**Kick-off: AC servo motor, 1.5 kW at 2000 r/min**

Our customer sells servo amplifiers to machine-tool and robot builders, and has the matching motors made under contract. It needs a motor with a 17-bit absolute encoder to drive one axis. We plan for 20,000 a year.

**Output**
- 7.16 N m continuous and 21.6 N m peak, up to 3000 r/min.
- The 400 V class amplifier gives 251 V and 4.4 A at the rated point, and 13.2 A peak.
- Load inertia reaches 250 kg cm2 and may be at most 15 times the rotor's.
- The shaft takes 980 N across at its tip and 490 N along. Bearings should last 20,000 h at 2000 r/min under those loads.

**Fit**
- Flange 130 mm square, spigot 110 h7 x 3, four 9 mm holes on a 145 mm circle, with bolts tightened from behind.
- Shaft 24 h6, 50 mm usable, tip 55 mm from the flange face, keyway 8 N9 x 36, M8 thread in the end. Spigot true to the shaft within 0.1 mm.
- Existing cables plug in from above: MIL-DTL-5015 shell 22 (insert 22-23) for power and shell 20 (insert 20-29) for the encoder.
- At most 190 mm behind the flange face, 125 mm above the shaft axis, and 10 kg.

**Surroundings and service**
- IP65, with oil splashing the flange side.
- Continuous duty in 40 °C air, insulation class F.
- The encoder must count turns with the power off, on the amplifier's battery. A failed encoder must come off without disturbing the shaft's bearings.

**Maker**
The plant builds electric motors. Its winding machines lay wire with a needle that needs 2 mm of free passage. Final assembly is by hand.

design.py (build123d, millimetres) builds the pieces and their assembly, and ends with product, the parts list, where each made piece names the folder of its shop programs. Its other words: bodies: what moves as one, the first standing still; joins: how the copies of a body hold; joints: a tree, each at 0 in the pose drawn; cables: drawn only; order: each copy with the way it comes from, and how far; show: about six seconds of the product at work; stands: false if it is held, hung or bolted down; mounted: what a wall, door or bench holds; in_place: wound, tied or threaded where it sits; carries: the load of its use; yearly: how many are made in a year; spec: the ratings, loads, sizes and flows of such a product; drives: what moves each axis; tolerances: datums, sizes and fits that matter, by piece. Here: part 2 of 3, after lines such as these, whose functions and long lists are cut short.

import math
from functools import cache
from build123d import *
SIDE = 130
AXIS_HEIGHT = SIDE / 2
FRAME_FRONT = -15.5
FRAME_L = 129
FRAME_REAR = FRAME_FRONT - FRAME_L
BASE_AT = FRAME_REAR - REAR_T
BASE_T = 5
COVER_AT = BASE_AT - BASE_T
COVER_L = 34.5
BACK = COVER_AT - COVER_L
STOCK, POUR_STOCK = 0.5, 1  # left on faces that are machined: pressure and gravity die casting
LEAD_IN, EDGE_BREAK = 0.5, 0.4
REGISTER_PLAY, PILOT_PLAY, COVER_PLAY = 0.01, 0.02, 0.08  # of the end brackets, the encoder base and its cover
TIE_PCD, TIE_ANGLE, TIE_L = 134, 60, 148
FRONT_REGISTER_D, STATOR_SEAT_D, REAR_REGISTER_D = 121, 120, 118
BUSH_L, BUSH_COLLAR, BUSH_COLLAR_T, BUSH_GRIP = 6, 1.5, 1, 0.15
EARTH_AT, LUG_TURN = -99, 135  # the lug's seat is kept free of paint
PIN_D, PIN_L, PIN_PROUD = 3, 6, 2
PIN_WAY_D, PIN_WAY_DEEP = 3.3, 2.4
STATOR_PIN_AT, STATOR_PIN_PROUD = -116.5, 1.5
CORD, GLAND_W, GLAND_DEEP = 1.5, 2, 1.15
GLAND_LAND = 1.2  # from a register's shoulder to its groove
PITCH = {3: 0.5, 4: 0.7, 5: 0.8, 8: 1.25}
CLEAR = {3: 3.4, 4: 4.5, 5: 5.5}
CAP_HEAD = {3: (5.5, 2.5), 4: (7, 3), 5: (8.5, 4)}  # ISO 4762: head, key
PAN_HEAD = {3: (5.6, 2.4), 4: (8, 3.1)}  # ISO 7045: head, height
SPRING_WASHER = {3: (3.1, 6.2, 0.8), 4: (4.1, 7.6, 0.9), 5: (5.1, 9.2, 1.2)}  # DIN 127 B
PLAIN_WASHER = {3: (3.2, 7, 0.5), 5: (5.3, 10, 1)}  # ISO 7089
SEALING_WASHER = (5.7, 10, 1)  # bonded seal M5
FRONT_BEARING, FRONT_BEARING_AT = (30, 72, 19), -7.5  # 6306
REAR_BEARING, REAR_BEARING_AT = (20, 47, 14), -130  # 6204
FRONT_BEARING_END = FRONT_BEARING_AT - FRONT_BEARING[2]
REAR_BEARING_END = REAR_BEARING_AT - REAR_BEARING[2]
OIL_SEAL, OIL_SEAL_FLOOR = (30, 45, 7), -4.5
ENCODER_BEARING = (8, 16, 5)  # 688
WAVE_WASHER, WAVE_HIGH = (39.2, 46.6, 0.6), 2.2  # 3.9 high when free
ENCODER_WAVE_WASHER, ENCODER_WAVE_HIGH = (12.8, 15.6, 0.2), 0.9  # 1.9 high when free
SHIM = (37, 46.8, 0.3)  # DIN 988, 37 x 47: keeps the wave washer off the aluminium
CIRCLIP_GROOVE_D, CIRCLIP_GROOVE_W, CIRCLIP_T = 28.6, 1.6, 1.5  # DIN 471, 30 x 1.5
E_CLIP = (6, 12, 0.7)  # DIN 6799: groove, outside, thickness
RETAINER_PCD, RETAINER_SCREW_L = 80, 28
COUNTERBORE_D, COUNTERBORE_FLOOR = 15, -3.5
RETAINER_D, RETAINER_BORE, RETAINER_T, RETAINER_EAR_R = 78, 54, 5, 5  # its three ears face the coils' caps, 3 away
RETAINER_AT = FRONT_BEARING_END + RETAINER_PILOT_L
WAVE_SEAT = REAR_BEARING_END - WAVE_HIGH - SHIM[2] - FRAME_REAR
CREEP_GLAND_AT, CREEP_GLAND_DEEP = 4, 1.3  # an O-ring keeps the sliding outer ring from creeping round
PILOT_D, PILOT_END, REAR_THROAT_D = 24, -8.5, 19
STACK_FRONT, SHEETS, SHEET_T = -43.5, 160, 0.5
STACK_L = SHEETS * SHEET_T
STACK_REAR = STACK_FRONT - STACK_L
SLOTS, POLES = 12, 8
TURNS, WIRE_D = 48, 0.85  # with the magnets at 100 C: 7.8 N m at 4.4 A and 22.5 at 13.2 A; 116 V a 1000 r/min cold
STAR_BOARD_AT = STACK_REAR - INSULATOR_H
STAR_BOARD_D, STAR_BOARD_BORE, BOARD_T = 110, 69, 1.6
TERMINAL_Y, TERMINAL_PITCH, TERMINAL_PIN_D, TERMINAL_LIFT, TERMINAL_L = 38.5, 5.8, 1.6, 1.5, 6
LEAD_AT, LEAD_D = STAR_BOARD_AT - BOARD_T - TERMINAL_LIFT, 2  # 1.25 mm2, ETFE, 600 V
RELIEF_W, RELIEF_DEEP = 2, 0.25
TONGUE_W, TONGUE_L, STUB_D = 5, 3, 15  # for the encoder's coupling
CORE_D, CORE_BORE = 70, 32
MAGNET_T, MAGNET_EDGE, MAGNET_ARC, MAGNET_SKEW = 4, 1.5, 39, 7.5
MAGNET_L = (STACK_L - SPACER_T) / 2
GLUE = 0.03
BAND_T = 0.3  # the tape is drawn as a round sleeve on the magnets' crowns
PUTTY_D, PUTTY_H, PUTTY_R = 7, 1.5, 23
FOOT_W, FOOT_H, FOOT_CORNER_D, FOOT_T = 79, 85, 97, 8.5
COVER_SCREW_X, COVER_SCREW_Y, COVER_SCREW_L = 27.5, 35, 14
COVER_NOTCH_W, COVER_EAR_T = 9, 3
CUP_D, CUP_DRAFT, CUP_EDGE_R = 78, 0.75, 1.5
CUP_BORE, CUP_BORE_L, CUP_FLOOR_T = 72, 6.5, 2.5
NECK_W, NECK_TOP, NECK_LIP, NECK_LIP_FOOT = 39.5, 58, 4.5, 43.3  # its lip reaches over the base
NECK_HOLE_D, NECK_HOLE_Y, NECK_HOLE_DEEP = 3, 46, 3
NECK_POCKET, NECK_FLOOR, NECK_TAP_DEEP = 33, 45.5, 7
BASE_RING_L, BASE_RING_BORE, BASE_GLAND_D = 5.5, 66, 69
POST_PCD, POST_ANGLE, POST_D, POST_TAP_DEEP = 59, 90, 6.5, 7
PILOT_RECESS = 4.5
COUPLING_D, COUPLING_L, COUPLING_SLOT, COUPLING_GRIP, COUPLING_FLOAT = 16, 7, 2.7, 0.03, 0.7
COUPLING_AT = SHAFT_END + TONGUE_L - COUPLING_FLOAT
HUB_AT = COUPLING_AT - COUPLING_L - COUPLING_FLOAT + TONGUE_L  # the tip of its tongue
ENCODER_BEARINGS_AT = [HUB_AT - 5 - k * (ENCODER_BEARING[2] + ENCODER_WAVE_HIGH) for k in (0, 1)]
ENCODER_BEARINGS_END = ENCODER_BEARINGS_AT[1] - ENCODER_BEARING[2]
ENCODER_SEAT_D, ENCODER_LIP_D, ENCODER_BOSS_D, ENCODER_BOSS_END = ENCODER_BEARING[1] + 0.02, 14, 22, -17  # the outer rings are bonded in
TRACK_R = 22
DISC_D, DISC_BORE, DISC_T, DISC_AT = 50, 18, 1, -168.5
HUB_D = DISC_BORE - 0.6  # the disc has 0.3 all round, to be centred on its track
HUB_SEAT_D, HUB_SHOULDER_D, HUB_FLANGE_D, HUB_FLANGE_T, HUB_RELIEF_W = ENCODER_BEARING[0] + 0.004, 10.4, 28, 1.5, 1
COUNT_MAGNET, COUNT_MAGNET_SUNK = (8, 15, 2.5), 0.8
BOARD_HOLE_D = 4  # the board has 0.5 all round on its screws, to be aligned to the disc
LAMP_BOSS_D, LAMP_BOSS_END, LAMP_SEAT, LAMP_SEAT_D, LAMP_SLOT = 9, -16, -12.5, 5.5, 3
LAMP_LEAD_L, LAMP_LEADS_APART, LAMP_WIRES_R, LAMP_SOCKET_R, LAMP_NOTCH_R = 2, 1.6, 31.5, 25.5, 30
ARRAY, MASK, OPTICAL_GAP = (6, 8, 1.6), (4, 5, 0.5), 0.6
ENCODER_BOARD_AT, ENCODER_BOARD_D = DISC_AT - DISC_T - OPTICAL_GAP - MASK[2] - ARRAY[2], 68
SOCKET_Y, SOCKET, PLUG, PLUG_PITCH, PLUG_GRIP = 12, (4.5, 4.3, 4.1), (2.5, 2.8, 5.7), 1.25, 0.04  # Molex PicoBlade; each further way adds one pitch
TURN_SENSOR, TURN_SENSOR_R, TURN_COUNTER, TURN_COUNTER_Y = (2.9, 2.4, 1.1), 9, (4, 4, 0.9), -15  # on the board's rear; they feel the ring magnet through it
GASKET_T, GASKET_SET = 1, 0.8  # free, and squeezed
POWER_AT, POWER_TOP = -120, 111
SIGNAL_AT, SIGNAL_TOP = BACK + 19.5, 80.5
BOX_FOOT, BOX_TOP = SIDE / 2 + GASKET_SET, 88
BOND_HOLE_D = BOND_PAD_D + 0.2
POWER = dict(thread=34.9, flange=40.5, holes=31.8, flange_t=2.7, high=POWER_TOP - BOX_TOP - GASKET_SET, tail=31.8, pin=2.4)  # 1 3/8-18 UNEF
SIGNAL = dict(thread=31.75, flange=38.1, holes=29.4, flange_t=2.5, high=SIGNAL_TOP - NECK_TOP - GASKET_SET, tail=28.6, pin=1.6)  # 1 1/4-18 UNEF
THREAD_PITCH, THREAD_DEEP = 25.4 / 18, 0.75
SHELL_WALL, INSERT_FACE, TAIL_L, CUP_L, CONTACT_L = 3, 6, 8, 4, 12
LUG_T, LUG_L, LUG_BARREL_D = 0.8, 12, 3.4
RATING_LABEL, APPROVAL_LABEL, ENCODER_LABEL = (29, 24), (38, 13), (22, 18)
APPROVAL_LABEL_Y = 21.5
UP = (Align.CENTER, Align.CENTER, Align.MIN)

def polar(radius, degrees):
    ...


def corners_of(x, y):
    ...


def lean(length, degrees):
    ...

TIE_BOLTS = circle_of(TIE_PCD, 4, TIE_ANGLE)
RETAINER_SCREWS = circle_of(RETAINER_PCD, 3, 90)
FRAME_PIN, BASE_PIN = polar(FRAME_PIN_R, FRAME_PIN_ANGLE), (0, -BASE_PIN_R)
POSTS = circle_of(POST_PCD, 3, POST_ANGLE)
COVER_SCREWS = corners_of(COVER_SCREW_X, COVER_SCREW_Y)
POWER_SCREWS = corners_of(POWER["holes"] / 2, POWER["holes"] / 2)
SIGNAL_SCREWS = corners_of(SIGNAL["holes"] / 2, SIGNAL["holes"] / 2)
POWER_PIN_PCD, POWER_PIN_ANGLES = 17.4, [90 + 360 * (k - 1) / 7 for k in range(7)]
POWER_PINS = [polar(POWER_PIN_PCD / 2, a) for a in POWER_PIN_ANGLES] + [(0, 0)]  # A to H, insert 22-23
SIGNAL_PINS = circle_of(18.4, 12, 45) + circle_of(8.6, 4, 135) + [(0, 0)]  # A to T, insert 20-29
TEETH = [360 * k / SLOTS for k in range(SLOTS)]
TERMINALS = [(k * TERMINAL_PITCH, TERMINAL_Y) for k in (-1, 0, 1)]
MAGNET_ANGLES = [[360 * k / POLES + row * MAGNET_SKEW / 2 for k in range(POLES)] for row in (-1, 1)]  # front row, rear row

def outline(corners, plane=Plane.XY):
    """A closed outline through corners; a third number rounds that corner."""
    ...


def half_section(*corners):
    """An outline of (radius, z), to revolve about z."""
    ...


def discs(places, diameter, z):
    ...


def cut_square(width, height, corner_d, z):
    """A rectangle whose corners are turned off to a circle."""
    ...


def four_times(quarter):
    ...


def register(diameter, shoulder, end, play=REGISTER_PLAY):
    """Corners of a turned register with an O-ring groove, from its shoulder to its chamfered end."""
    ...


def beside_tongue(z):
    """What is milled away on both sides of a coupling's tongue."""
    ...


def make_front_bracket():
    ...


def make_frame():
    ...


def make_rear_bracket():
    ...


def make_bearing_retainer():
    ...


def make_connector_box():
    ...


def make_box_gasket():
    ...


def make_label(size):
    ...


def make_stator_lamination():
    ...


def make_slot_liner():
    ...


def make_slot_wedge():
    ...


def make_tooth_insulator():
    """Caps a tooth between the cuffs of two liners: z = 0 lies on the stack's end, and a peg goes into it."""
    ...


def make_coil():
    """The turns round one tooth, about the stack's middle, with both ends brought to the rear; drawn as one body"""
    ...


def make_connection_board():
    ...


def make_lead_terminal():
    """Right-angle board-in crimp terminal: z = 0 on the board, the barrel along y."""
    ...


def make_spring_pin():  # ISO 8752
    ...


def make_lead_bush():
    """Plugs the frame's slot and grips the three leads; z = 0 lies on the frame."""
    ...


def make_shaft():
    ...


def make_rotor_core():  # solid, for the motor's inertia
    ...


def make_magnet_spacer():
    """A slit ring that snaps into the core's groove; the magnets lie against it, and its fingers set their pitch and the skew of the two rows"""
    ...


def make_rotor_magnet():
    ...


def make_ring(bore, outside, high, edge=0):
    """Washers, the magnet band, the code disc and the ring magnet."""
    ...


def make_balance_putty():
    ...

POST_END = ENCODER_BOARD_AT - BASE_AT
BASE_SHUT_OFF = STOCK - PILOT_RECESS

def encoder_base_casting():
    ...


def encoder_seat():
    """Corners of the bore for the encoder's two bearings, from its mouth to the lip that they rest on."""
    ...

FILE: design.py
def make_encoder_base():
    far, ring_end = FOOT_CORNER_D / 2 + 2, -BASE_T - BASE_RING_L
    with BuildPart() as base:
        add(encoder_base_casting())
        # seating face and pilot recess
        revolve(half_section((0, 1), (far, 1), (far, 0), (PILOT_D / 2 + LEAD_IN, 0), (PILOT_D / 2, -LEAD_IN), (PILOT_D / 2, -PILOT_RECESS), (0, -PILOT_RECESS)), Axis.Z, mode=Mode.SUBTRACT)
        revolve(half_section((far, -BASE_T), *register(CUP_BORE, -BASE_T, ring_end, COVER_PLAY), (CUP_BORE / 2 - 1, ring_end - 1), (far, ring_end - 1)), Axis.Z, mode=Mode.SUBTRACT)
        revolve(half_section((0, ENCODER_BOSS_END), *encoder_seat(), (0, BASE_SHUT_OFF)), Axis.Z, mode=Mode.SUBTRACT)
        with BuildSketch():
            Circle((BASE_GLAND_D + GLAND_W) / 2)
            Circle((BASE_GLAND_D - GLAND_W) / 2, mode=Mode.SUBTRACT)
        extrude(amount=-GLAND_DEEP, mode=Mode.SUBTRACT)
        with Locations(*COVER_SCREWS):
            Hole(CLEAR[4] / 2)
        extrude(discs([BASE_PIN], PIN_WAY_D, 0), amount=-PIN_WAY_DEEP, mode=Mode.SUBTRACT)
        extrude(discs(POSTS, POST_D + 1, POST_END), amount=-1, mode=Mode.SUBTRACT)
        extrude(discs(POSTS, 3, POST_END), amount=POST_TAP_DEEP, mode=Mode.SUBTRACT)
        extrude(discs([(TRACK_R, 0)], LAMP_SEAT_D, LAMP_BOSS_END), amount=LAMP_SEAT - LAMP_BOSS_END, mode=Mode.SUBTRACT)
    return base.part


NECK_SEAT = Plane((0, NECK_TOP, SIGNAL_AT - COVER_AT), x_dir=(0, 0, 1), z_dir=(0, 1, 0))


@cache
def cover_room():
    """The inside of the cup, as the die's core forms it."""
    mouth, floor = CUP_BORE / 2 - 0.4, CUP_FLOOR_T - COVER_L
    with BuildPart() as room:
        revolve(half_section((0, STOCK), (mouth, STOCK), (mouth - lean(STOCK - floor, 1.5), floor, 1.5), (0, floor)), Axis.Z)
    return room.part


@cache
def neck_room():
    """The way from the receptacle down into the cup, as the die's slide forms it."""
    wide, boss, sill = NECK_POCKET / 2, SIGNAL["holes"] / 2 - 3.3, -CUP_BORE_L - 1.5
    with BuildPart() as room:
        extrude(outline(four_times([(wide, boss, 2), (boss, boss, 2.8), (boss, wide, 2)]), NECK_SEAT.offset(STOCK)), amount=NECK_TOP - 28, dir=(0, -1, 0), taper=1.8)
        # a sill keeps the sealing bore whole
        extrude(outline([(NECK_FLOOR, 5), (NECK_FLOOR, sill, 2), (25, sill - 0.8), (25, 5)], Plane.YZ), amount=NECK_W / 2, both=True, mode=Mode.SUBTRACT)
    return room.part


@cache
def encoder_cover_casting():
    cup = CUP_D / 2
    with BuildPart() as casting:
        extrude(cut_square(FOOT_W, FOOT_H, FOOT_CORNER_D, STOCK), amount=FOOT_T + STOCK, dir=(0, 0, -1), taper=1.6)
        revolve(half_section((0, 0), (cup + 0.1, 0), (cup + 0.1 - lean(COVER_L, CUP_DRAFT), -COVER_L, CUP_EDGE_R), (0, -COVER_L)), Axis.Z)
        neck_top = NECK_TOP + 2
        with BuildSketch(Plane.XY.offset(STOCK)):
            Rectangle(NECK_W, neck_top, align=(Align.CENTER, Align.MIN))
        extrude(amount=-COVER_L - STOCK, taper=CUP_DRAFT)
        with BuildSketch(Plane.XY.offset(STOCK)):
            with Locations((0, NECK_LIP_FOOT)):
                Rectangle(NECK_W, neck_top - NECK_LIP_FOOT, align=(Align.CENTER, Align.MIN))
        extrude(amount=NECK_LIP - STOCK, taper=2.5)
        split(bisect_by=NECK_SEAT.offset(STOCK), keep=Keep.BOTTOM)
        # notches for the heads of the four screws
        with BuildSketch(Plane.XY.offset(-FOOT_T)):
            with Locations(*[Location((x, y), math.degrees(math.atan2(y, x))) for x, y in COVER_SCREWS]):
                with Locations((4, 0)):
                    SlotCenterToCenter(8, COVER_NOTCH_W + 0.4)
        extrude(amount=FOOT_T - COVER_EAR_T, taper=4, mode=Mode.SUBTRACT)
        extrude(discs([(side * SIGNAL["holes"] / 2, NECK_HOLE_Y) for side in (-1, 1)], NECK_HOLE_D + 0.2, -COVER_L), amount=NECK_HOLE_DEEP, taper=5, mode=Mode.SUBTRACT)
        add(cover_room(), mode=Mode.SUBTRACT)
        add(neck_room(), mode=Mode.SUBTRACT)
    return casting.part


def make_encoder_cover():
    bore = CUP_BORE / 2
    with BuildPart() as cover:
        add(encoder_cover_casting())
        # joint face and sealing bore
        with BuildSketch():
            Rectangle(FOOT_W + 4, FOOT_H + 1)
        extrude(amount=1, mode=Mode.SUBTRACT)
        revolve(half_section((0, 0), (bore + LEAD_IN, 0), (bore, -LEAD_IN), (bore, -CUP_BORE_L), (0, -CUP_BORE_L)), Axis.Z, mode=Mode.SUBTRACT)
        with Locations(*COVER_SCREWS):
            Hole(CLEAR[4] / 2)
        # the receptacle's seat
        with BuildSketch(NECK_SEAT):
            Rectangle(COVER_L + NECK_LIP + 4, NECK_W + 4)
        extrude(amount=2, mode=Mode.SUBTRACT)
        with Locations(NECK_SEAT):
            with Locations(*SIGNAL_SCREWS):
                Hole(3 / 2, NECK_TAP_DEEP)
    return cover.part


HUB_TIP, HUB_SHOULDER, HUB_CLIP = HUB_AT - DISC_AT, ENCODER_BEARINGS_END - DISC_AT, ENCODER_BEARINGS_AT[0] - DISC_AT
HUB_CLIP_GROOVE_W, HUB_MAGNET_D = E_CLIP[2] + 0.05, COUNT_MAGNET[1] + 2 * GLUE


def make_encoder_hub():
    """The encoder's spindle, of a steel that grows with heat nearly as the glass does; z = 0 is the disc's seat"""
    seat, pilot, magnet, floor = HUB_SEAT_D / 2, HUB_D / 2, HUB_MAGNET_D / 2, COUNT_MAGNET_SUNK - DISC_T
    with BuildPart() as hub:
        revolve(half_section((0, HUB_TIP), (seat - LEAD_IN, HUB_TIP), (seat, HUB_TIP - LEAD_IN), (seat, HUB_SHOULDER), (HUB_SHOULDER_D / 2, HUB_SHOULDER), (HUB_SHOULDER_D / 2, HUB_FLANGE_T), (HUB_FLANGE_D / 2, HUB_FLANGE_T),
                             (HUB_FLANGE_D / 2, 0), (pilot, 0), (pilot, 0.3 - DISC_T), (pilot - 0.3, -DISC_T), (magnet, -DISC_T), (magnet, floor), (0, floor)), Axis.Z)
        # relief at the shoulder, and the clip's groove
        for z, root, wide in ((HUB_SHOULDER, seat - RELIEF_DEEP, HUB_RELIEF_W), (HUB_CLIP, E_CLIP[0] / 2, HUB_CLIP_GROOVE_W)):
            revolve(half_section((root, z), (seat, z), (seat, z + wide), (root, z + wide)), Axis.Z, mode=Mode.SUBTRACT)
        extrude(beside_tongue(HUB_TIP), amount=-TONGUE_L, mode=Mode.SUBTRACT)
    return hub.part


def make_coupling():
    """Oldham disc: two slots at right angles, each a little tight on its tongue"""
    half, mouth = (TONGUE_W - COUPLING_GRIP) / 2, COUPLING_L / 2
    with BuildPart() as coupling:
        Cylinder(COUPLING_D / 2, COUPLING_L)
        for plane, way in ((Plane.XZ, 1), (Plane.YZ, -1)):
            flank = [(half, way * (mouth - COUPLING_SLOT)), (half, way * (mouth - 0.4)), (half + 0.4, way * mouth)]
            extrude(outline(flank + [(-x, z) for x, z in reversed(flank)], plane), amount=COUPLING_D, both=True, mode=Mode.SUBTRACT)
    return coupling.part


def make_encoder_board():  # seen from the rear
    with BuildPart() as board:
        with BuildSketch():
            Circle(ENCODER_BOARD_D / 2)
            with Locations((-ENCODER_BOARD_D / 2, 0)):
                SlotOverall(ENCODER_BOARD_D - 2 * LAMP_NOTCH_R, LAMP_SLOT, mode=Mode.SUBTRACT)  # for the lamp's wires
        extrude(amount=BOARD_T)
        with Locations(*POSTS):
            Hole(BOARD_HOLE_D / 2)
    return board.part


def make_encoder_lamp():  # TO-18 can with a collimating lens
    with BuildPart() as lamp:
        revolve(half_section((0, 0), (2.7, 0), (2.7, 0.5), (2.35, 0.5), (2.35, 4.5), (2, 4.5), (2, 6, 1.4), (0, 6)), Axis.Z)
        extrude(discs([(0, side * LAMP_LEADS_APART / 2) for side in (-1, 1)], 0.45, 0), amount=-LAMP_LEAD_L)
    return lamp.part


def make_block(size):
    with BuildPart() as block:
        Box(*size, align=UP)
    return block.part


def make_socket(ways):
    more = (ways - 1) * PLUG_PITCH
    with BuildPart() as socket:
        Box(SOCKET[0] + more, *SOCKET[1:], align=UP)
        with Locations((0, 0, 1)):
            Box(PLUG[0] + more - PLUG_GRIP, PLUG[1] - PLUG_GRIP, SOCKET[2], align=UP, mode=Mode.SUBTRACT)
        with Locations((0, PLUG[1] / 2, 1)):
            Box(3, 0.8, SOCKET[2], align=UP, mode=Mode.SUBTRACT)
    return socket.part


def make_plug(ways):
    with BuildPart() as plug:
        Box(PLUG[0] + (ways - 1) * PLUG_PITCH, *PLUG[1:], align=UP)
        with Locations((0, PLUG[1] / 2, 0)):
            Box(3, 0.8, PLUG[2], align=UP)  # key
    return plug.part


# ---------------------------------------------------------------- bought parts

def make_receptacle(shell):
    """The shell; z = 0 is the flange's underside. Its thread is drawn as rings"""
    r, top = shell["thread"] / 2, shell["high"]
    crests = [top - 3 - k * THREAD_PITCH for k in range(11)]
    thread = [c for z in crests for c in ((r, z), (r - THREAD_DEEP, z - 0.55), (r - THREAD_DEEP, z - 0.7), (r, z - 1.25))]
    with BuildPart() as receptacle:
        with BuildSketch():
            RectangleRounded(shell["flange"], shell["flange"], 3.5)
            Circle(r - SHELL_WALL, mode=Mode.SUBTRACT)
            with GridLocations(shell["holes"], shell["holes"], 2, 2):
                Circle(3.2 / 2, mode=Mode.SUBTRACT)
        extrude(amount=shell["flange_t"])
        revolve(half_section((r - SHELL_WALL, -TAIL_L), (r - SHELL_WALL, top - LEAD_IN), (r - 2.5, top), (r - 1.3, top), (r - THREAD_DEEP, top - LEAD_IN), (r - THREAD_DEEP, top - 2.2), (r, top - 2.8), *thread, (r - THREAD_DEEP, thread[-1][1] - LEAD_IN),
                             (r - THREAD_DEEP, 1), (shell["tail"] / 2, 1), (shell["tail"] / 2, -TAIL_L)), Axis.Z)
        with Locations((r - SHELL_WALL, 0, INSERT_FACE)):
            Box(2.4, 2.4, top - INSERT_FACE - 2, align=UP)  # polarising key
    return receptacle.part


def make_insert(shell, pins):
    with BuildPart() as insert:
        extrude(discs([(0, 0)], shell["thread"] - 2 * SHELL_WALL, -TAIL_L), amount=TAIL_L + INSERT_FACE)
        with Locations(*pins):
            Hole(shell["pin"] / 2)
    return insert.part


def make_contact(shell):
    """A pin with its solder cup."""
    r = shell["pin"] / 2
    with BuildPart() as contact:
        revolve(half_section((0, INSERT_FACE + CONTACT_L), (r, INSERT_FACE + CONTACT_L, 0.8 * r), (r, -TAIL_L), (1.4 * r, -TAIL_L), (1.4 * r, -TAIL_L - CUP_L), (0, -TAIL_L - CUP_L)), Axis.Z)
    return contact.part


def receptacle_gasket_corners(shell):
    half = shell["flange"] / 2 + 0.2
    return [(*corner, 2.5) for corner in corners_of(half, half)]


def make_receptacle_gasket(shell, hole_d):
    with BuildPart() as gasket:
        extrude(outline(receptacle_gasket_corners(shell)), amount=GASKET_T)
        Hole(shell["tail"] / 2 + 0.2)
        with GridLocations(shell["holes"], shell["holes"], 2, 2):
            Hole(hole_d / 2)
    return gasket.part


def make_earth_lug():
    with BuildPart() as lug:
        with BuildSketch():
            Circle(4)
            Rectangle(LUG_L - 4, LUG_BARREL_D - 0.6, align=(Align.MIN, Align.CENTER))
            Circle(4.3 / 2, mode=Mode.SUBTRACT)
        extrude(amount=LUG_T)
        with BuildSketch(Plane.YZ.offset(LUG_L)):
            with Locations((0, LUG_BARREL_D / 2 + 0.1)):
                Circle(LUG_BARREL_D / 2)
        extrude(amount=-5)
    return lug.part


def inner_ring_d(size):
    return size[0] + 0.32 * (size[1] - size[0])


def ball_r(size):
    return 0.15 * (size[1] - size[0])


def ring_edge(size):
    return min(0.6, 0.025 * (size[1] - size[0]))


def make_inner_ring(size):
    with BuildPart() as ring:
        Cylinder(inner_ring_d(size) / 2, size[2], align=UP)
        Cylinder(size[0] / 2, size[2], align=UP, mode=Mode.SUBTRACT)
        chamfer(ring.edges().filter_by(GeomType.CIRCLE).sort_by(SortBy.RADIUS)[:2], ring_edge(size))
        with Locations((0, 0, size[2] / 2)):
            Torus((size[0] + size[1]) / 4, ball_r(size) + 0.01, mode=Mode.SUBTRACT)  # raceway
    return ring.part


def make_outer_ring(size):
    """With its balls and seals, which stand back from the ring's faces."""
    lip, land, r, w = inner_ring_d(size) / 2 + 0.05, size[1] / 2 - 0.12 * (size[1] - size[0]), size[1] / 2, size[2]
    edge = ring_edge(size)
    with BuildPart() as ring:
        revolve(half_section((lip, 0.4), (land, 0.4), (land, 0), (r - edge, 0), (r, edge), (r, w - edge), (r - edge, w), (land, w), (land, w - 0.4), (lip, w - 0.4)), Axis.Z)
        with Locations((0, 0, w / 2)):
            Torus((size[0] + size[1]) / 4, ball_r(size))  # the balls as one ring
    return ring.part


def make_shaft_seal(size):
    """Rotary shaft seal, DIN 3760 A: the closed side on z = 0, the sprung lip toward +z."""
    r, h, w = size[0] / 2, (size[1] - size[0]) / 2, size[2]
    case = [(0.93, 0), (1, 0.1), (1, 0.9), (0.93, 1), (0.76, 1), (0.72, 0.95), (0.72, 0.28)]
    lip = [(0.3, 0.28), (0.25, 0.42), (0.3, 0.56), (0.4, 0.6), (0.4, 0.72), (0.3, 0.76), (0.36, 0.8), (0.36, 0.88), (0.3, 0.95), (0.23, 0.95), (0, 0.72), (0.205, 0.28), (0.22, 0)]
    with BuildPart() as seal:
        revolve(half_section(*[(r + a * h, b * w) for a, b in case], *[(r + a * w, b * w) for a, b in lip]), Axis.Z)
    return seal.part


def make_o_ring(mean_d):
    with BuildPart() as ring:
        Torus(mean_d / 2, CORD / 2)
    return ring.part


def make_wave_washer(size, high):
    bore, outside, thick = size
    wave = (high - thick) / 2
    rims = [Edge.make_spline([(*polar(d / 2, a), wave + wave * math.cos(math.radians(3 * a))) for a in range(0, 360, 10)], periodic=True) for d in (bore, outside)]
    with BuildPart() as washer:
        extrude(Face.make_surface_from_curves(*rims), amount=thick, dir=(0, 0, 1))
    return washer.part


def make_circlip():
    inner, lug, back, gap = CIRCLIP_GROOVE_D / 2, 5, 3.5, 4.2
    with BuildPart() as clip:
        with BuildSketch():
            with Locations((0, 0.2 * back)):
                Circle(inner + 0.8 * back)
            Rectangle(gap + 8, inner + lug + 1, align=(Align.CENTER, Align.MAX))
            Circle(inner + lug, mode=Mode.INTERSECT)
            Circle(inner, mode=Mode.SUBTRACT)
            Rectangle(gap, inner + lug + 1, align=(Align.CENTER, Align.MAX), mode=Mode.SUBTRACT)
            with Locations((-gap / 2 - 2, -inner - 2.5), (gap / 2 + 2, -inner - 2.5)):
                Circle(1, mode=Mode.SUBTRACT)
        extrude(amount=CIRCLIP_T)
    return clip.part


def make_e_clip():
    groove, outside, thick = E_CLIP
    with BuildPart() as clip:
        with BuildSketch():
            Circle(outside / 2)
            Circle(groove / 2, mode=Mode.SUBTRACT)
            Rectangle(outside, 0.88 * groove, align=(Align.MIN, Align.CENTER), mode=Mode.SUBTRACT)
        extrude(amount=thick)
    return clip.part


def make_cap_screw(d, length):
    head, key = CAP_HEAD[d]
    with BuildPart() as screw:
        revolve(half_section((0, d), (head / 2 - 0.1 * d, d), (head / 2, 0.9 * d), (head / 2, 0), (d / 2, 0), (d / 2, 0.12 * d - length), (0.38 * d, -length), (0, -length)), Axis.Z)
        with BuildSketch(Plane.XY.offset(d)):
            RegularPolygon(key / 2, 6, major_radius=False)
        extrude(amount=-0.55 * d, mode=Mode.SUBTRACT)
    return screw.part


def make_pan_screw(d, length):
    head, high = PAN_HEAD[d]
    with BuildPart() as screw:
        revolve(half_section((0, high), (head / 2, high, 0.55 * high), (head / 2, 0), (d / 2, 0), (d / 2, 0.12 * d - length), (0.38 * d, -length), (0, -length)), Axis.Z)
        with BuildSketch(Plane.XY.offset(high)):
            Rectangle(d, 0.22 * d)
            Rectangle(0.22 * d, d)
        extrude(amount=-0.6 * high, mode=Mode.SUBTRACT)
    return screw.part


def make_spring_washer(d):
    bore, outside, thick = SPRING_WASHER[d]
    with BuildPart() as washer:
        Cylinder(outside / 2, thick, align=UP)
        Cylinder(bore / 2, thick, align=UP, mode=Mode.SUBTRACT)
        with Locations(Location((outside / 2, 0, thick / 2), (30, 0, 0))):
            Box(outside, 0.3, 4 * thick, mode=Mode.SUBTRACT)  # the split
    return washer.part


# ---------------------------------------------------------------- places in the motor

def forward(station, spot=(0, 0), turn=0):
    """On the shaft's axis at a station, z toward the shaft end."""
    return Location(Plane((station, spot[0], AXIS_HEIGHT + spot[1]), x_dir=(0, 1, 0), z_dir=(1, 0, 0))) * Rot(0, 0, turn)


def rearward(station, spot=(0, 0), turn=0):
    """The same place, z toward the encoder."""
    return forward(station, spot, turn) * Rot(0, 180, 0)


def on_top(station, height, spot=(0, 0), turn=0):
    """Above the axis, z up."""
    return Location((station + spot[0], spot[1], AXIS_HEIGHT + height), (0, 0, turn))


POWER_SEAT, SIGNAL_SEAT = BOX_TOP + GASKET_SET, NECK_TOP + GASKET_SET
POWER_FLANGE_TOP, SIGNAL_FLANGE_TOP = POWER_SEAT + POWER["flange_t"], SIGNAL_SEAT + SIGNAL["flange_t"]
GASKET_SINK = (GASKET_T - GASKET_SET) / 2
GLAND_MIDDLE = GLAND_LAND + GLAND_W / 2
STACK_MIDDLE = STACK_FRONT - STACK_L / 2

if __name__ == "__main__":
    lamination, insulator, coil, magnet = make_stator_lamination(), make_tooth_insulator(), make_coil(), make_rotor_magnet()
    terminal, putty, power_contact, signal_contact = make_lead_terminal(), make_balance_putty(), make_contact(POWER), make_contact(SIGNAL)
    tie_bolt, retainer_screw, box_screw = make_cap_screw(5, TIE_L), make_cap_screw(5, RETAINER_SCREW_L), make_cap_screw(3, 32)
    liner, wedge, pin, cover_screw, small_screw = make_slot_liner(), make_slot_wedge(), make_spring_pin(), make_cap_screw(4, COVER_SCREW_L), make_pan_screw(3, 8)
    inner_ring, outer_ring, turn_sensor = make_inner_ring(ENCODER_BEARING), make_outer_ring(ENCODER_BEARING), make_block(TURN_SENSOR)
    plain3, plain5, sealing_washer = make_ring(*PLAIN_WASHER[3]), make_ring(*PLAIN_WASHER[5]), make_ring(*SEALING_WASHER)
    lock3, lock4, lock5 = make_spring_washer(3), make_spring_washer(4), make_spring_washer(5)
    assembly = Compound(children=[
        forward(0) * make_front_bracket(),  # Front bracket-1
        forward(FRAME_FRONT) * make_frame(),  # Frame-1
        forward(FRAME_REAR) * make_rear_bracket(),  # Rear bracket-1
        forward(FRAME_FRONT - GLAND_MIDDLE) * make_o_ring(FRONT_REGISTER_D - GLAND_DEEP),  # Front O-ring-1
        forward(FRAME_REAR + GLAND_MIDDLE) * make_o_ring(REAR_REGISTER_D - GLAND_DEEP),  # Rear O-ring-1
        forward(FRAME_FRONT + PIN_PROUD - PIN_L, FRAME_PIN) * pin,  # Locating pin-1
        forward(FRAME_REAR - PIN_PROUD, FRAME_PIN) * pin,  # Locating pin-2
        forward(BASE_AT - PIN_PROUD, BASE_PIN) * pin,  # Locating pin-3
        *[rearward(BASE_AT, at) * plain5 for at in TIE_BOLTS],  # Plain washer M5
        *[rearward(BASE_AT - PLAIN_WASHER[5][2], at) * lock5 for at in TIE_BOLTS],  # Spring washer M5
        *[rearward(BASE_AT - PLAIN_WASHER[5][2] - SPRING_WASHER[5][2], at) * tie_bolt for at in TIE_BOLTS],  # Tie bolt
        *[forward(STACK_FRONT - (k + 1) * SHEET_T) * lamination for k in range(SHEETS)],  # Stator lamination
        *[forward(STACK_MIDDLE, turn=a + 180 / SLOTS) * liner for a in TEETH],  # Slot liner
        *[forward(STACK_MIDDLE, turn=a + 180 / SLOTS) * wedge for a in TEETH],  # Slot wedge
        *[forward(STACK_FRONT, turn=a) * insulator for a in TEETH],  # Tooth insulator
        *[forward(STACK_REAR, turn=a) * Rot(180, 0, 0) * insulator for a in TEETH],  # Tooth insulator
        *[forward(STACK_MIDDLE, turn=a) * coil for a in TEETH],  # Stator coil
        rearward(STAR_BOARD_AT) * make_connection_board(),  # Connection board-1
        *[rearward(STAR_BOARD_AT - BOARD_T, at) * terminal for at in TERMINALS],  # Lead terminal
        on_top(STATOR_PIN_AT, STATOR_SEAT_D / 2 - STATOR_PIN_PROUD) * pin,  # Stator pin-1
        forward(0) * make_shaft(),  # Shaft-1
        forward(STACK_REAR) * make_rotor_core(),  # Rotor core-1
        forward(STACK_MIDDLE) * make_magnet_spacer(),  # Magnet spacer-1
        *[forward(STACK_FRONT - MAGNET_L, turn=a) * magnet for a in MAGNET_ANGLES[0]],  # Rotor magnet
        *[forward(STACK_REAR, turn=a) * magnet for a in MAGNET_ANGLES[1]],  # Rotor magnet
        forward(STACK_REAR) * make_ring(CORE_D + 2 * MAGNET_T, CORE_D + 2 * (MAGNET_T + BAND_T), STACK_L),  # Magnet band-1
        forward(STACK_FRONT, (0, PUTTY_R)) * putty,  # Balance putty-1
        rearward(STACK_REAR, (0, -PUTTY_R)) * putty,  # Balance putty-2
        forward(FRONT_BEARING_END) * make_inner_ring(FRONT_BEARING),  # Front bearing inner ring-1
        forward(FRONT_BEARING_END) * make_outer_ring(FRONT_BEARING),  # Front bearing outer ring-1
        forward(REAR_BEARING_END) * make_inner_ring(REAR_BEARING),  # Rear bearing inner ring-1
        forward(REAR_BEARING_END) * make_outer_ring(REAR_BEARING),  # Rear bearing outer ring-1
        forward(FRONT_BEARING_AT) * make_circlip(),  # Circlip-1
        forward(REAR_BEARING_END - WAVE_HIGH) * make_wave_washer(WAVE_WASHER, WAVE_HIGH),  # Wave washer-1
        forward(FRAME_REAR + WAVE_SEAT) * make_ring(*SHIM),  # Shim-1
        forward(FRAME_REAR + CREEP_GLAND_AT) * make_o_ring(REAR_BEARING[1] + CREEP_GLAND_DEEP),  # Bearing O-ring-1

        forward(RETAINER_AT - RETAINER_T) * make_bearing_retainer(),  # Bearing retainer-1
        *[forward(COUNTERBORE_FLOOR, at) * sealing_washer for at in RETAINER_SCREWS],  # Sealing washer
        *[forward(COUNTERBORE_FLOOR + SEALING_WASHER[2], at) * retainer_screw for at in RETAINER_SCREWS],  # Retainer screw, thread lock
        forward(OIL_SEAL_FLOOR) * make_shaft_seal(OIL_SEAL),  # Oil seal-1
        on_top(LEAD_AT, SIDE / 2) * make_lead_bush(),  # Lead bush-1
        on_top(EARTH_AT, SIDE / 2, turn=LUG_TURN) * make_earth_lug(),  # Earth lug-1
        on_top(EARTH_AT, SIDE / 2 + LUG_T) * lock4,  # Spring washer M4-1
        on_top(EARTH_AT, SIDE / 2 + LUG_T + SPRING_WASHER[4][2]) * make_pan_screw(4, 6),  # Earth screw-1
        on_top(POWER_AT, SIDE / 2 - GASKET_SINK) * make_box_gasket(),  # Box gasket-1
        on_top(POWER_AT, BOX_FOOT) * make_connector_box(),  # Connector box-1
        on_top(POWER_AT, BOX_TOP - GASKET_SINK) * make_receptacle_gasket(POWER, BOND_HOLE_D),  # Power receptacle gasket-1
        on_top(POWER_AT, POWER_SEAT) * make_receptacle(POWER),  # Power receptacle-1
        on_top(POWER_AT, POWER_SEAT) * make_insert(POWER, POWER_PINS),  # Power insert-1
        *[on_top(POWER_AT, POWER_SEAT, at) * power_contact for at in POWER_PINS],  # Power contact
        *[on_top(POWER_AT, POWER_FLANGE_TOP, at) * plain3 for at in POWER_SCREWS],  # Plain washer M3
        *[on_top(POWER_AT, POWER_FLANGE_TOP + PLAIN_WASHER[3][2], at) * lock3 for at in POWER_SCREWS],  # Spring washer M3
        *[on_top(POWER_AT, POWER_FLANGE_TOP + PLAIN_WASHER[3][2] + SPRING_WASHER[3][2], at) * box_screw for at in POWER_SCREWS],  # Box screw
        forward(BASE_AT) * make_encoder_base(),  # Encoder base-1
        forward(BASE_AT - GLAND_DEEP / 2) * make_o_ring(BASE_GLAND_D),  # Base O-ring-1
        forward(COVER_AT - GLAND_MIDDLE) * make_o_ring(CUP_BORE - GLAND_DEEP),  # Cover O-ring-1
        rearward(BASE_AT + LAMP_SEAT, (TRACK_R, 0)) * make_encoder_lamp(),  # Encoder lamp-1
        forward(COUPLING_AT - COUPLING_L / 2) * make_coupling(),  # Encoder coupling-1
        forward(DISC_AT, turn=90) * make_encoder_hub(),  # Encoder hub-1
        *[rearward(at) * inner_ring for at in ENCODER_BEARINGS_AT],  # Encoder bearing inner ring
        *[rearward(at) * outer_ring for at in ENCODER_BEARINGS_AT],  # Encoder bearing outer ring
        forward(ENCODER_BEARINGS_AT[1]) * make_wave_washer(ENCODER_WAVE_WASHER, ENCODER_WAVE_HIGH),  # Encoder wave washer-1
        forward(ENCODER_BEARINGS_AT[0]) * make_e_clip(),  # Encoder clip-1
        rearward(DISC_AT) * make_ring(DISC_BORE, DISC_D, DISC_T, 0.2),  # Encoder disc-1
        rearward(DISC_AT - DISC_T + COUNT_MAGNET_SUNK) * make_ring(*COUNT_MAGNET, 0.3),  # Turn count magnet-1
        rearward(ENCODER_BOARD_AT) * make_encoder_board(),  # Encoder board-1
        forward(ENCODER_BOARD_AT, (TRACK_R, 0)) * make_block(ARRAY),  # Photodiode array-1
        forward(ENCODER_BOARD_AT + ARRAY[2], (TRACK_R, 0)) * make_block(MASK),  # Encoder mask-1
        *[rearward(ENCODER_BOARD_AT - BOARD_T, polar(TURN_SENSOR_R, a)) * turn_sensor for a in (225, 315)],  # Turn sensor
        rearward(ENCODER_BOARD_AT - BOARD_T, (0, TURN_COUNTER_Y)) * make_block(TURN_COUNTER),  # Turn counter-1
        rearward(ENCODER_BOARD_AT - BOARD_T, (0, SOCKET_Y)) * make_socket(6),  # Harness socket-1
        rearward(ENCODER_BOARD_AT - BOARD_T - 1, (0, SOCKET_Y)) * make_plug(6),  # Harness plug-1
        rearward(ENCODER_BOARD_AT - BOARD_T, (LAMP_SOCKET_R, 0), 90) * make_socket(2),  # Lamp socket-1
        rearward(ENCODER_BOARD_AT - BOARD_T - 1, (LAMP_SOCKET_R, 0), 90) * make_plug(2),  # Lamp plug-1
        *[rearward(ENCODER_BOARD_AT - BOARD_T, at) * plain3 for at in POSTS],  # Board washer
        *[rearward(ENCODER_BOARD_AT - BOARD_T - PLAIN_WASHER[3][2], at) * lock3 for at in POSTS],  # Spring washer M3
        *[rearward(ENCODER_BOARD_AT - BOARD_T - PLAIN_WASHER[3][2] - SPRING_WASHER[3][2], at) * small_screw for at in POSTS],  # Pan screw M3
        forward(COVER_AT) * make_encoder_cover(),  # Encoder cover-1
        *[rearward(COVER_AT - COVER_EAR_T, at) * lock4 for at in COVER_SCREWS],  # Spring washer M4
        *[rearward(COVER_AT - COVER_EAR_T - SPRING_WASHER[4][2], at) * cover_screw for at in COVER_SCREWS],  # Cover screw
        on_top(SIGNAL_AT, NECK_TOP - GASKET_SINK) * make_receptacle_gasket(SIGNAL, CLEAR[3]),  # Encoder receptacle gasket-1
        on_top(SIGNAL_AT, SIGNAL_SEAT) * make_receptacle(SIGNAL),  # Encoder receptacle-1
        on_top(SIGNAL_AT, SIGNAL_SEAT) * make_insert(SIGNAL, SIGNAL_PINS),  # Signal insert-1
        *[on_top(SIGNAL_AT, SIGNAL_SEAT, at) * signal_contact for at in SIGNAL_PINS],  # Signal contact
        *[on_top(SIGNAL_AT, SIGNAL_FLANGE_TOP, at) * lock3 for at in SIGNAL_SCREWS],  # Spring washer M3
        *[on_top(SIGNAL_AT, SIGNAL_FLANGE_TOP + SPRING_WASHER[3][2], at) * small_screw for at in SIGNAL_SCREWS],  # Pan screw M3
        Location((FRAME_FRONT - FRAME_L / 2, -SIDE / 2, AXIS_HEIGHT), (90, 0, 0)) * make_label(RATING_LABEL),  # Rating label-1
        rearward(BACK, (0, APPROVAL_LABEL_Y)) * make_label(APPROVAL_LABEL),  # Approval label-1
        rearward(BACK) * make_label(ENCODER_LABEL),  # Encoder label-1
    ])


# ---------------------------------------------------------------- product

def copies(name, last, first=1):
    return [f"{name}-{k}" for k in range(first, last + 1)]


def made(folder, material, finish):
    return {"folder": folder, "material": material, "finish": finish}


def bought(name, material, finish, grams, **more):
    return {"bought": name, "material": material, "finish": finish, "grams": grams, **more}


def put(names, way, travel):
    return {"put": [names] if isinstance(names, str) else names, "from": way, "travel": travel}


def fit(diameter, z, size, **more):
    """A round face about a piece's axis that is held to a fit."""
    return {"at": [diameter / 2, 0, z], "size": size, **more}


def face(radius, z, place=0.05):
    """A face that sets the bearings' clamp and preload, the coupling's float, or the gap at the code disc."""
    return {"at": [0, -radius, z], "place": place}


def flanks(width, y, z, place):
    """Both flanks of a keyway or tongue."""
    return [{"at": [side * width / 2, y, z], "place": place} for side in (-1, 1)]


def lead(d, finish, *way):
    """A wire inside the motor; way: (station, y, height above the axis), direction."""
    return {"d": d, "finish": finish, "through": [["stator", [x, y, AXIS_HEIGHT + z], list(heading)] for (x, y, z), heading in way]}


FRONT, REAR, ABOVE = (1, 0, 0), (-1, 0, 0), (0, 0, 1)
PAINT, BLACK_STEEL = "#25262a paint", "blackened steel"
LAMINATIONS, MAGNETS, COILS = copies("Stator lamination", SHEETS), copies("Rotor magnet", 2 * POLES), copies("Stator coil", SLOTS)
INSULATORS, LINERS, WEDGES = copies("Tooth insulator", 2 * SLOTS), copies("Slot liner", SLOTS), copies("Slot wedge", SLOTS)
INNER_RINGS, OUTER_RINGS = copies("Encoder bearing inner ring", 2), copies("Encoder bearing outer ring", 2)
RETAINER_SCREW = "Retainer screw, thread lock"
POWER_UNIT = "power receptacle MS3102A22-23P, 8 contacts, 500 V 23 A"
SIGNAL_UNIT = "encoder receptacle MS3102A20-29P, 17 contacts, 500 V 13 A"
FRONT_UNIT = "sealed deep groove ball bearing 6306-2RS C3, 30 x 72 x 19"
SPRING_PIN = bought("slotted spring pin ISO 8752 3 x 6, heavy duty, 6.32 kN", "spring steel", "oiled spring steel", 0.2, flexible=True)
POWER_CUPS, SIGNAL_CUPS = POWER_SEAT - TAIL_L - CUP_L, SIGNAL_SEAT - TAIL_L - CUP_L
PLUG_END = ENCODER_BOARD_AT - BOARD_T - 1 - PLUG[2]
LAMP_LEADS_END = BASE_AT + LAMP_SEAT + LAMP_LEAD_L


LEAD_BEND, LOOP_R, LOOP_PITCH = 3 * LEAD_D, 9.5, 2.4
LOOP_HIGH = SIDE / 2 + BUSH_COLLAR_T + LEAD_BEND
HARNESS_LOOP_AT, HARNESS_LOOP_Y, HARNESS_LOOP_FOOT = PLUG_END - 3.2, 9, -12
HARNESS_FAN = (0, 3, 4.5, 0, 3, 0)  # the wires part before they cross to their contacts
HARNESS = [("S", "red"), ("R", "black"), ("C", "blue"), ("D", "white"), ("F", "orange"), ("N", "green")]  # 5 V, 0 V, data pair, battery, shield


def in_box(radius, angle, high, climb=0, inward=0):
    """A point of a lead that winds round the power receptacle's axis."""
    x, y = polar(radius, angle)
    return (POWER_AT + x, y, high), (*polar(1, angle + 90 + inward), climb)


def phase_lead(k, colour):
    """It lies coiled in the box, so that the receptacle lifts 30 mm out for soldering."""
    (y, z), radius, cup, way = TERMINALS[2 - k], LOOP_R + k * LOOP_PITCH, POWER_PIN_ANGLES[k], (-55, -52, -35)[k]
    ahead, aside = polar(LEAD_BEND, way)
    return lead(LEAD_D, colour, ((LEAD_AT, y, z + TERMINAL_L), ABOVE), ((LEAD_AT, y, SIDE / 2 - BUSH_L), ABOVE), ((LEAD_AT, y, LOOP_HIGH - LEAD_BEND), ABOVE),
                ((LEAD_AT + ahead, y + aside, LOOP_HIGH), (ahead, aside, 0)), *[in_box(radius, a, LOOP_HIGH) for a in (-90, cup / 2 - 80, cup - 70 - 8 * k)],
                in_box(POWER_PIN_PCD / 2, cup, POWER_CUPS, 1.6, 10))


def earth_lead():
    x, y = polar(LUG_L, LUG_TURN)
    return lead(LEAD_D, "green plastic", ((EARTH_AT + x, y, SIDE / 2 + LUG_BARREL_D / 2 + 0.1), (*polar(1, LUG_TURN), 0)),
                in_box(LOOP_R + 3 * LOOP_PITCH, 90, LOOP_HIGH - 2.5, 0.1), in_box(LOOP_R + 2 * LOOP_PITCH, 150, LOOP_HIGH + 1.5, 0.4, 20), in_box(POWER_PIN_PCD / 2, POWER_PIN_ANGLES[3], POWER_CUPS, 0.7, 45))


def harness_wire(way, letter, colour):
    """It comes soldered to the receptacle, and hangs in a loop behind the board, so that it is plugged in with the cover 60 mm off."""
    y, (cup_x, cup_y) = (2.5 - way) * PLUG_PITCH, SIGNAL_PINS["ABCDEFGHJKLMNPRST".index(letter)]
    x, back, down = HARNESS_LOOP_AT, 2 * HARNESS_LOOP_Y - y, (0, 0, -1)
    return lead(0.9, colour, ((PLUG_END, y, SOCKET_Y), REAR), ((x, y, SOCKET_Y + x - PLUG_END), down), ((x, y, HARNESS_LOOP_FOOT), down),
                ((x, HARNESS_LOOP_Y, HARNESS_LOOP_FOOT + y - HARNESS_LOOP_Y), (0, 1, 0)), ((x, back, HARNESS_LOOP_FOOT), ABOVE), ((x, back, 5), ABOVE),
                ((PLUG_END + HARNESS_FAN[way], 4 - y, 32), (0.3, -0.2, 1)), ((SIGNAL_AT + cup_x, cup_y, SIGNAL_CUPS), ABOVE))


def lamp_wire(side, colour):
    """It comes on the lamp, and runs out through the shroud's slot and the board's notch to its plug."""
    near, far, low, high = side * LAMP_LEADS_APART / 2, side * PLUG_PITCH / 2, (LAMP_WIRES_R - TRACK_R) / 2, (LAMP_WIRES_R - LAMP_SOCKET_R) / 2
    return lead(0.8, colour, ((LAMP_LEADS_END, TRACK_R, near), FRONT), ((LAMP_LEADS_END + low, TRACK_R + low, near), (0, 1, 0)), ((LAMP_LEADS_END, LAMP_WIRES_R, near), REAR),
                ((PLUG_END, LAMP_WIRES_R, far), REAR), ((PLUG_END - high, LAMP_SOCKET_R + high, far), (0, -1, 0)), ((PLUG_END, LAMP_SOCKET_R, far), FRONT))


product = {
    "name": "AC servo motor 1.5 kW, 130 mm flange",
    "yearly": 20000,
    "pieces": {
        "Front bracket": made("front_bracket", "aluminium A356", PAINT),  # its flange face and spigot are masked and stay bright; one finish
        "Frame": made("frame", "aluminium 6063-T6", PAINT),
        "Rear bracket": made("rear_bracket", "aluminium A380", PAINT),
        "Bearing retainer": made("bearing_retainer", "mild steel S235", "zinc steel"),
        "Connector box": made("connector_box", "aluminium A380", PAINT),
        "Box gasket": made("box_gasket", "rubber NBR", "black rubber"),
        "Power receptacle gasket": made("power_receptacle_gasket", "rubber NBR", "black rubber"),
        "Lead bush": made("lead_bush", "silicone", "black rubber"),
        "Stator lamination": made("stator_lamination", "electrical steel M400-50A", "#6d7278 steel"),
        "Slot liner": made("slot_liner", "PET", "#e9c9c4 plastic"),  # class F laminate of polyester film and fleece (DMD), as is the wedge
        "Slot wedge": made("slot_wedge", "PET", "#e9c9c4 plastic"),
        "Tooth insulator": made("tooth_insulator", "PPS-GF40", "#d9cfb4 plastic"),
        "Connection board": made("connection_board", "FR4", "green plastic"),
        "Shaft": made("shaft", "steel C45", "bright steel"),
        "Rotor core": made("rotor_core", "steel C45", "steel"),
        "Magnet spacer": made("magnet_spacer", "PPS-GF40", "#d9cfb4 plastic"),
        "Encoder base": made("encoder_base", "aluminium A380", "#75726f aluminium"),
        "Encoder cover": made("encoder_cover", "aluminium A380", PAINT),
        "Encoder hub": made("encoder_hub", "stainless steel 420", "bright steel"),
        "Encoder board": made("encoder_board", "FR4", "green plastic"),
        "Rating label": made("rating_label", "PET", "#cfd0d2 plastic"),
        "Approval label": made("approval_label", "PET", "#cfd0d2 plastic"),
        "Encoder label": made("encoder_label", "PET", "#cfd0d2 plastic"),
        "Stator coil": bought(f"enamelled copper wire {WIRE_D} mm, class F, {TURNS} turns wound on the tooth and varnished", "copper", "copper", 51),
        "Lead terminal": bought("right-angle board-in crimp terminal, 1.25 mm2, 15 A", "brass", "tin", 0.4),
        "Stator pin": SPRING_PIN,
        "Locating pin": SPRING_PIN,
        "Rotor magnet": bought("NdFeB arc magnet N42SH, 4 x 24 x 39.2, nickel plated", "neodymium", "nickel", 23.1),
        "Magnet band": bought("glass fibre banding tape 0.3 mm, wound under tension", "glass fibre", "#c9b46a plastic", 11),
        "Balance putty": bought("epoxy balancing putty", "epoxy", "#3f6fb0 plastic", 0.1),
        "Front bearing inner ring": bought(FRONT_UNIT, "bearing steel 100Cr6", "bright steel", 115),
        "Front bearing outer ring": bought(FRONT_UNIT, "bearing steel 100Cr6", "bright steel", 235),
        "Rear bearing inner ring": {"bought": "BEARING 6204"},
        "Rear bearing outer ring": {"bought": "BEARING 6204"},
        "Encoder bearing inner ring": {"bought": "BEARING 688"},
        "Encoder bearing outer ring": {"bought": "BEARING 688"},
        "Encoder wave washer": bought("wave spring washer for bearing 625, 15.6 x 12.8 x 0.2, 20 N", "spring steel", "bright steel", 0.1, flexible=True),
        "Encoder clip": {"bought": "DIN6799 6"},
        "Encoder coupling": bought("Oldham coupling disc 16 x 7, PEEK, slots 5, without backlash", "PEEK", "#b9a98c plastic", 1.3),
        "Circlip": bought("shaft circlip DIN 471 30 x 1.5, groove 28.6 x 1.6", "spring steel", "blackened spring steel", 3.2),
        "Wave washer": bought("wave spring washer for bearing 6204, 46.6 x 39.2 x 0.6, 90 N", "spring steel", "bright steel", 2.3, flexible=True),
        "Shim": bought("shim ring DIN 988 37 x 47 x 0.3", "spring steel", "bright steel", 1.5),
        "Oil seal": bought("rotary shaft seal 30 x 45 x 7, type A, nbr", "rubber", "black rubber", 13),  # its sprung lip faces the machine's oil, and is greased
        "Bearing O-ring": {"bought": "ORING 47x1.5"},
        "Front O-ring": {"bought": "ORING 118x1.5"},
        "Rear O-ring": {"bought": "ORING 115x1.5"},
        "Base O-ring": {"bought": "ORING 67.5x1.5"},
        "Cover O-ring": {"bought": "ORING 69x1.5"},
        "Tie bolt": bought("long socket cap screw M5 x 148, class 12.9, JIS B 1176", "alloy steel", PAINT, 24,
                           threads=[{"male": True, "d": 5, "pitch": PITCH[5], "from": [0, 0, 22 - TIE_L], "to": [0, 0, -TIE_L]}]),
        "Plain washer M5": {"bought": "ISO7089 M5", "finish": PAINT},
        "Plain washer M3": {"bought": "ISO7089 M3", "finish": PAINT},
        "Board washer": {"bought": "ISO7089 M3", "finish": "nickel"},
        "Spring washer M5": bought("spring lock washer M5, DIN 127 B, 5.1 x 9.2 x 1.2", "spring steel", PAINT, 0.4),
        "Spring washer M4": bought("spring lock washer M4, DIN 127 B, 4.1 x 7.6 x 0.9", "spring steel", BLACK_STEEL, 0.2),
        "Spring washer M3": bought("spring lock washer M3, DIN 127 B, 3.1 x 6.2 x 0.8", "spring steel", BLACK_STEEL, 0.1),
        "Sealing washer": bought("bonded seal M5, 5.7 x 10 x 1, nitrile", "zinc steel", BLACK_STEEL, 0.5),
        RETAINER_SCREW: {"bought": "ISO4762 M5x28", "finish": BLACK_STEEL},
        "Box screw": {"bought": "ISO4762 M3x32", "finish": PAINT},  # a stock length between the standard's, as are the retainer screws' 28 and the cover screws' 14
        "Cover screw": {"bought": "ISO4762 M4x14", "finish": BLACK_STEEL},
        "Pan screw M3": {"bought": "ISO7045 M3x8", "finish": "nickel"},
        "Earth screw": {"bought": "ISO7045 M4x6", "finish": "zinc steel"},
        "Earth lug": bought("bare crimp ring terminal 1.25 mm2, M4", "copper", "tin", 0.7),
        "Power receptacle": bought(POWER_UNIT, "aluminium", PAINT, 34),
        "Power insert": bought(POWER_UNIT, "diallyl phthalate", "black plastic", 14),
        "Power contact": bought(POWER_UNIT, "brass", "silver", 1.3),
        "Encoder receptacle": bought(SIGNAL_UNIT, "aluminium", "#1c1d20 paint", 27),
        "Signal insert": bought(SIGNAL_UNIT, "diallyl phthalate", "black plastic", 11),
        "Signal contact": bought(SIGNAL_UNIT, "brass", "gold", 0.5),
        "Encoder receptacle gasket": bought("flange gasket MS52000, shell 20, 1 mm", "rubber NBR", "black rubber", 1),
        "Encoder disc": bought("chrome-on-glass code disc 50 x 18 x 1, absolute 17 bit", "glass", "clear", 4.3),
        "Encoder mask": bought("chrome-on-glass reticle 4 x 5 x 0.5", "glass", "clear", 0.03),
        "Photodiode array": bought("photodiode array with interpolator, 17 bit, 3.3 V 15 mA, to 105 C", "epoxy", "black plastic", 0.2),
        "Turn sensor": bought("magnetic latch TMR, SOT-23, switches at 2 mT, micropower, 3.6 V, to 105 C", "epoxy", "black plastic", 0.01),
        "Turn counter": bought("low-power microcontroller as turn counter, QFN 4 x 4, 3.6 V, to 105 C", "epoxy", "black plastic", 0.05),
        "Encoder lamp": bought("infrared LED 850 nm, TO-18 with collimating lens, 20 mA, to 105 C", "steel", "gold", 0.3),
        "Turn count magnet": bought("ring magnet 15 x 8 x 2.5, magnetised across, neodymium", "neodymium", "nickel", 2.4),
        "Harness socket": bought("Molex PicoBlade header 53398-0671, 6 ways, 1 A, to 105 C", "PA6", "#e8e0c8 plastic", 0.2),
        "Harness plug": bought("Molex PicoBlade plug 51021-0600, 6 ways, keyed, with friction lock", "PA6", "white plastic", 0.1),
        "Lamp socket": bought("Molex PicoBlade header 53398-0271, 2 ways, 1 A, to 105 C", "PA6", "#e8e0c8 plastic", 0.1),
        "Lamp plug": bought("Molex PicoBlade plug 51021-0200, 2 ways, keyed, with friction lock", "PA6", "white plastic", 0.05),
    },
    "bodies": {
        "stator": ["Front bracket-1"],
        "rotor": ["Shaft-1", "Rotor core-1", "Magnet spacer-1", *MAGNETS, "Magnet band-1", *copies("Balance putty", 2), "Front bearing inner ring-1", "Rear bearing inner ring-1", "Circlip-1",
                  "Encoder coupling-1", "Encoder hub-1", *INNER_RINGS, "Encoder clip-1", "Encoder disc-1", "Turn count magnet-1"],
    },
    "joins": [
        *[[a, b, "glue"] for a, b in zip(LAMINATIONS, LAMINATIONS[1:])],  # baked bonding varnish
        *[[sheet, "Frame-1", "press"] for sheet in LAMINATIONS[:-round(RELIEF_W / SHEET_T)]],  # shrink fit
        ["Stator pin-1", "Frame-1", "press"],
        *[[pin, holder, "press"] for pin, holder in zip(copies("Locating pin", 3), ("Frame-1", "Frame-1", "Rear bracket-1"))],
        ["Lead bush-1", "Frame-1", "press"],
        *[[liner, other, "glue"] for liner, *others in zip(LINERS, COILS, WEDGES) for other in others],  # the winding's varnish
        *[[COILS[k % SLOTS], insulator, "tie"] for k, insulator in enumerate(INSULATORS)],
        *[[end, "Connection board-1", "solder"] for end in COILS + copies("Lead terminal", 3)],
        ["Rotor core-1", "Shaft-1", "press"],  # shrink fit
        ["Magnet spacer-1", "Rotor core-1", "snap"],
        *[[piece, "Rotor core-1", "glue"] for piece in MAGNETS + copies("Balance putty", 2)],
        *[["Magnet band-1", magnet, "tie"] for magnet in MAGNETS],
        ["Front bearing inner ring-1", "Shaft-1", "press"],
        ["Rear bearing inner ring-1", "Shaft-1", "press"],
        ["Circlip-1", "Shaft-1", "snap"],
        ["Oil seal-1", "Front bracket-1", "press"],
        *[[ring, "Encoder hub-1", "press"] for ring in INNER_RINGS],
        ["Encoder clip-1", "Encoder hub-1", "snap"],
        *[[ring, "Encoder base-1", "glue"] for ring in OUTER_RINGS],  # retaining compound, which sets under the wave washer's preload
        ["Encoder disc-1", "Encoder hub-1", "glue"],
        ["Turn count magnet-1", "Encoder hub-1", "glue"],
        ["Encoder lamp-1", "Encoder base-1", "glue"],
        ["Photodiode array-1", "Encoder board-1", "solder"],
        *[[chip, "Encoder board-1", "solder"] for chip in copies("Turn sensor", 2) + ["Turn counter-1"]],
        ["Encoder mask-1", "Photodiode array-1", "glue"],
        ["Harness socket-1", "Encoder board-1", "solder"],
        ["Harness plug-1", "Harness socket-1", "press"],  # its contacts and its friction lock grip; the lock isn't drawn
        ["Lamp socket-1", "Encoder board-1", "solder"],
        ["Lamp plug-1", "Lamp socket-1", "press"],
        ["Rating label-1", "Frame-1", "glue"],
        ["Approval label-1", "Encoder cover-1", "glue"],
        ["Encoder label-1", "Encoder cover-1", "glue"],
    ],
    "joints": [{"name": "shaft", "type": "hinge", "on": "stator", "moves": "rotor", "at": [0, 0, AXIS_HEIGHT], "axis": FRONT}],
    "drives": [{"joint": "shaft", "by": ["Stator coil-1", "Rotor core-1"], "rated": 7.16, "peak": 21.6, "speed": 18000, "brake": False}],
    # Supply, from the amplifier in its cabinet, which also holds the breaker, the overload trip, the stop circuit, the dynamic brake and the battery:
    #   winding   3 x 251 V, 4.4 A rated, 13.2 A peak: power contacts A, B, C, three 1.25 mm2 leads, connection board, twelve coils in star
    #   earth     power contact D, 1.25 mm2 lead, lug under its own screw in the frame; from there over bare pads to the box and the receptacle's shell
    #   encoder   5 V, 0.1 A, and the 3.6 V battery for the turn count: signal contacts, six-wire harness, encoder board; RS-485 pair back
    #   lamp      10 mA from the encoder board, two wires and a plug
    "cables": [
        *[phase_lead(k, colour) for k, colour in enumerate(("red plastic", "white plastic", "black plastic"))],
        earth_lead(),
        *[harness_wire(way, letter, f"{colour} plastic") for way, (letter, colour) in enumerate(HARNESS)],
        lamp_wire(-1, "red plastic"),
        lamp_wire(1, "black plastic"),
    ],
    "order": [
        put("Frame-1", ABOVE, 140),
        put("Stator pin-1", ABOVE, 15),
        put("Locating pin-1", FRONT, 10),
        put("Locating pin-2", REAR, 10),
        {"group": "wound stator", "steps": [
            *[put(sheet, REAR, 10) for sheet in LAMINATIONS],  # then the stack is baked, and its outside is ground to size
            put(LINERS, FRONT, 90),
            put(INSULATORS[:SLOTS], FRONT, 15),
            put(INSULATORS[SLOTS:], REAR, 15),
            {"put": COILS, "in_place": "wound"},
            put(WEDGES, FRONT, 100),
            put("Connection board-1", REAR, 15),
            put(copies("Lead terminal", 3), REAR, 10),
        ]},
        put("@wound stator", FRONT, 130),  # into the hot frame, on a mandrel keyed to a slot; its top notch rides over the pin with 0.5 to each side
        put("Lead bush-1", ABOVE, 15),  # over the three leads, which are fed out while the rear is open
        {"group": "front end", "steps": [
            put("Front bracket-1", FRONT, 30),
            put(["Front bearing inner ring-1", "Front bearing outer ring-1"], REAR, 25),
            put("Bearing retainer-1", REAR, 15),  # in the open, each ear on its boss
            put(copies("Sealing washer", 3), FRONT, 15),
            put(copies(RETAINER_SCREW, 3), FRONT, 40),  # 2.5 N m
            put("Front O-ring-1", REAR, 20),
        ]},
        {"group": "rotor and front bracket", "steps": [
            put("Shaft-1", ABOVE, 50),
            put("Rotor core-1", REAR, 110),
            put("Magnet spacer-1", REAR, 50),
            *[put(magnet, (0, *polar(1, a)), 15) for magnet, a in zip(MAGNETS, sum(MAGNET_ANGLES, []))],  # laid on their glue unmagnetised
            {"put": ["Magnet band-1"], "in_place": "wound"},
            put("Balance putty-1", FRONT, 10),
            put("Balance putty-2", REAR, 10),  # then the rotor is magnetised
            put(["Rear bearing inner ring-1", "Rear bearing outer ring-1"], REAR, 30),
            put("@front end", FRONT, 90),  # a sleeve presses on the inner ring, through the oil seal's bore
            put("Circlip-1", FRONT, 70),
        ]},
        put("@rotor and front bracket", FRONT, 155),
        {"group": "rear end", "steps": [
            put("Rear bracket-1", REAR, 30),
            put("Locating pin-3", REAR, 10),
            put("Shim-1", FRONT, 25),
            put("Wave washer-1", FRONT, 25),
            put("Bearing O-ring-1", FRONT, 20),
            put("Rear O-ring-1", FRONT, 20),
        ]},
        put("@rear end", REAR, 40),
        put(copies("Plain washer M5", 4), REAR, 10),
        put(copies("Spring washer M5", 4), REAR, 10),
        put(copies("Tie bolt", 4), REAR, 155),
        put("Oil seal-1", FRONT, 65),
        put("Earth lug-1", ABOVE, 10),
        put("Spring washer M4-1", ABOVE, 10),
        put("Earth screw-1", ABOVE, 15),
        put("Box gasket-1", ABOVE, 10),
        put("Connector box-1", ABOVE, 15),
        put("Power receptacle gasket-1", ABOVE, 10),
        put(["Power receptacle-1", "Power insert-1", *copies("Power contact", len(POWER_PINS))], ABOVE, 20),
        put(copies("Plain washer M3", 4), ABOVE, 25),
        put(copies("Spring washer M3", 4), ABOVE, 25),
        put(copies("Box screw", 4), ABOVE, 55),
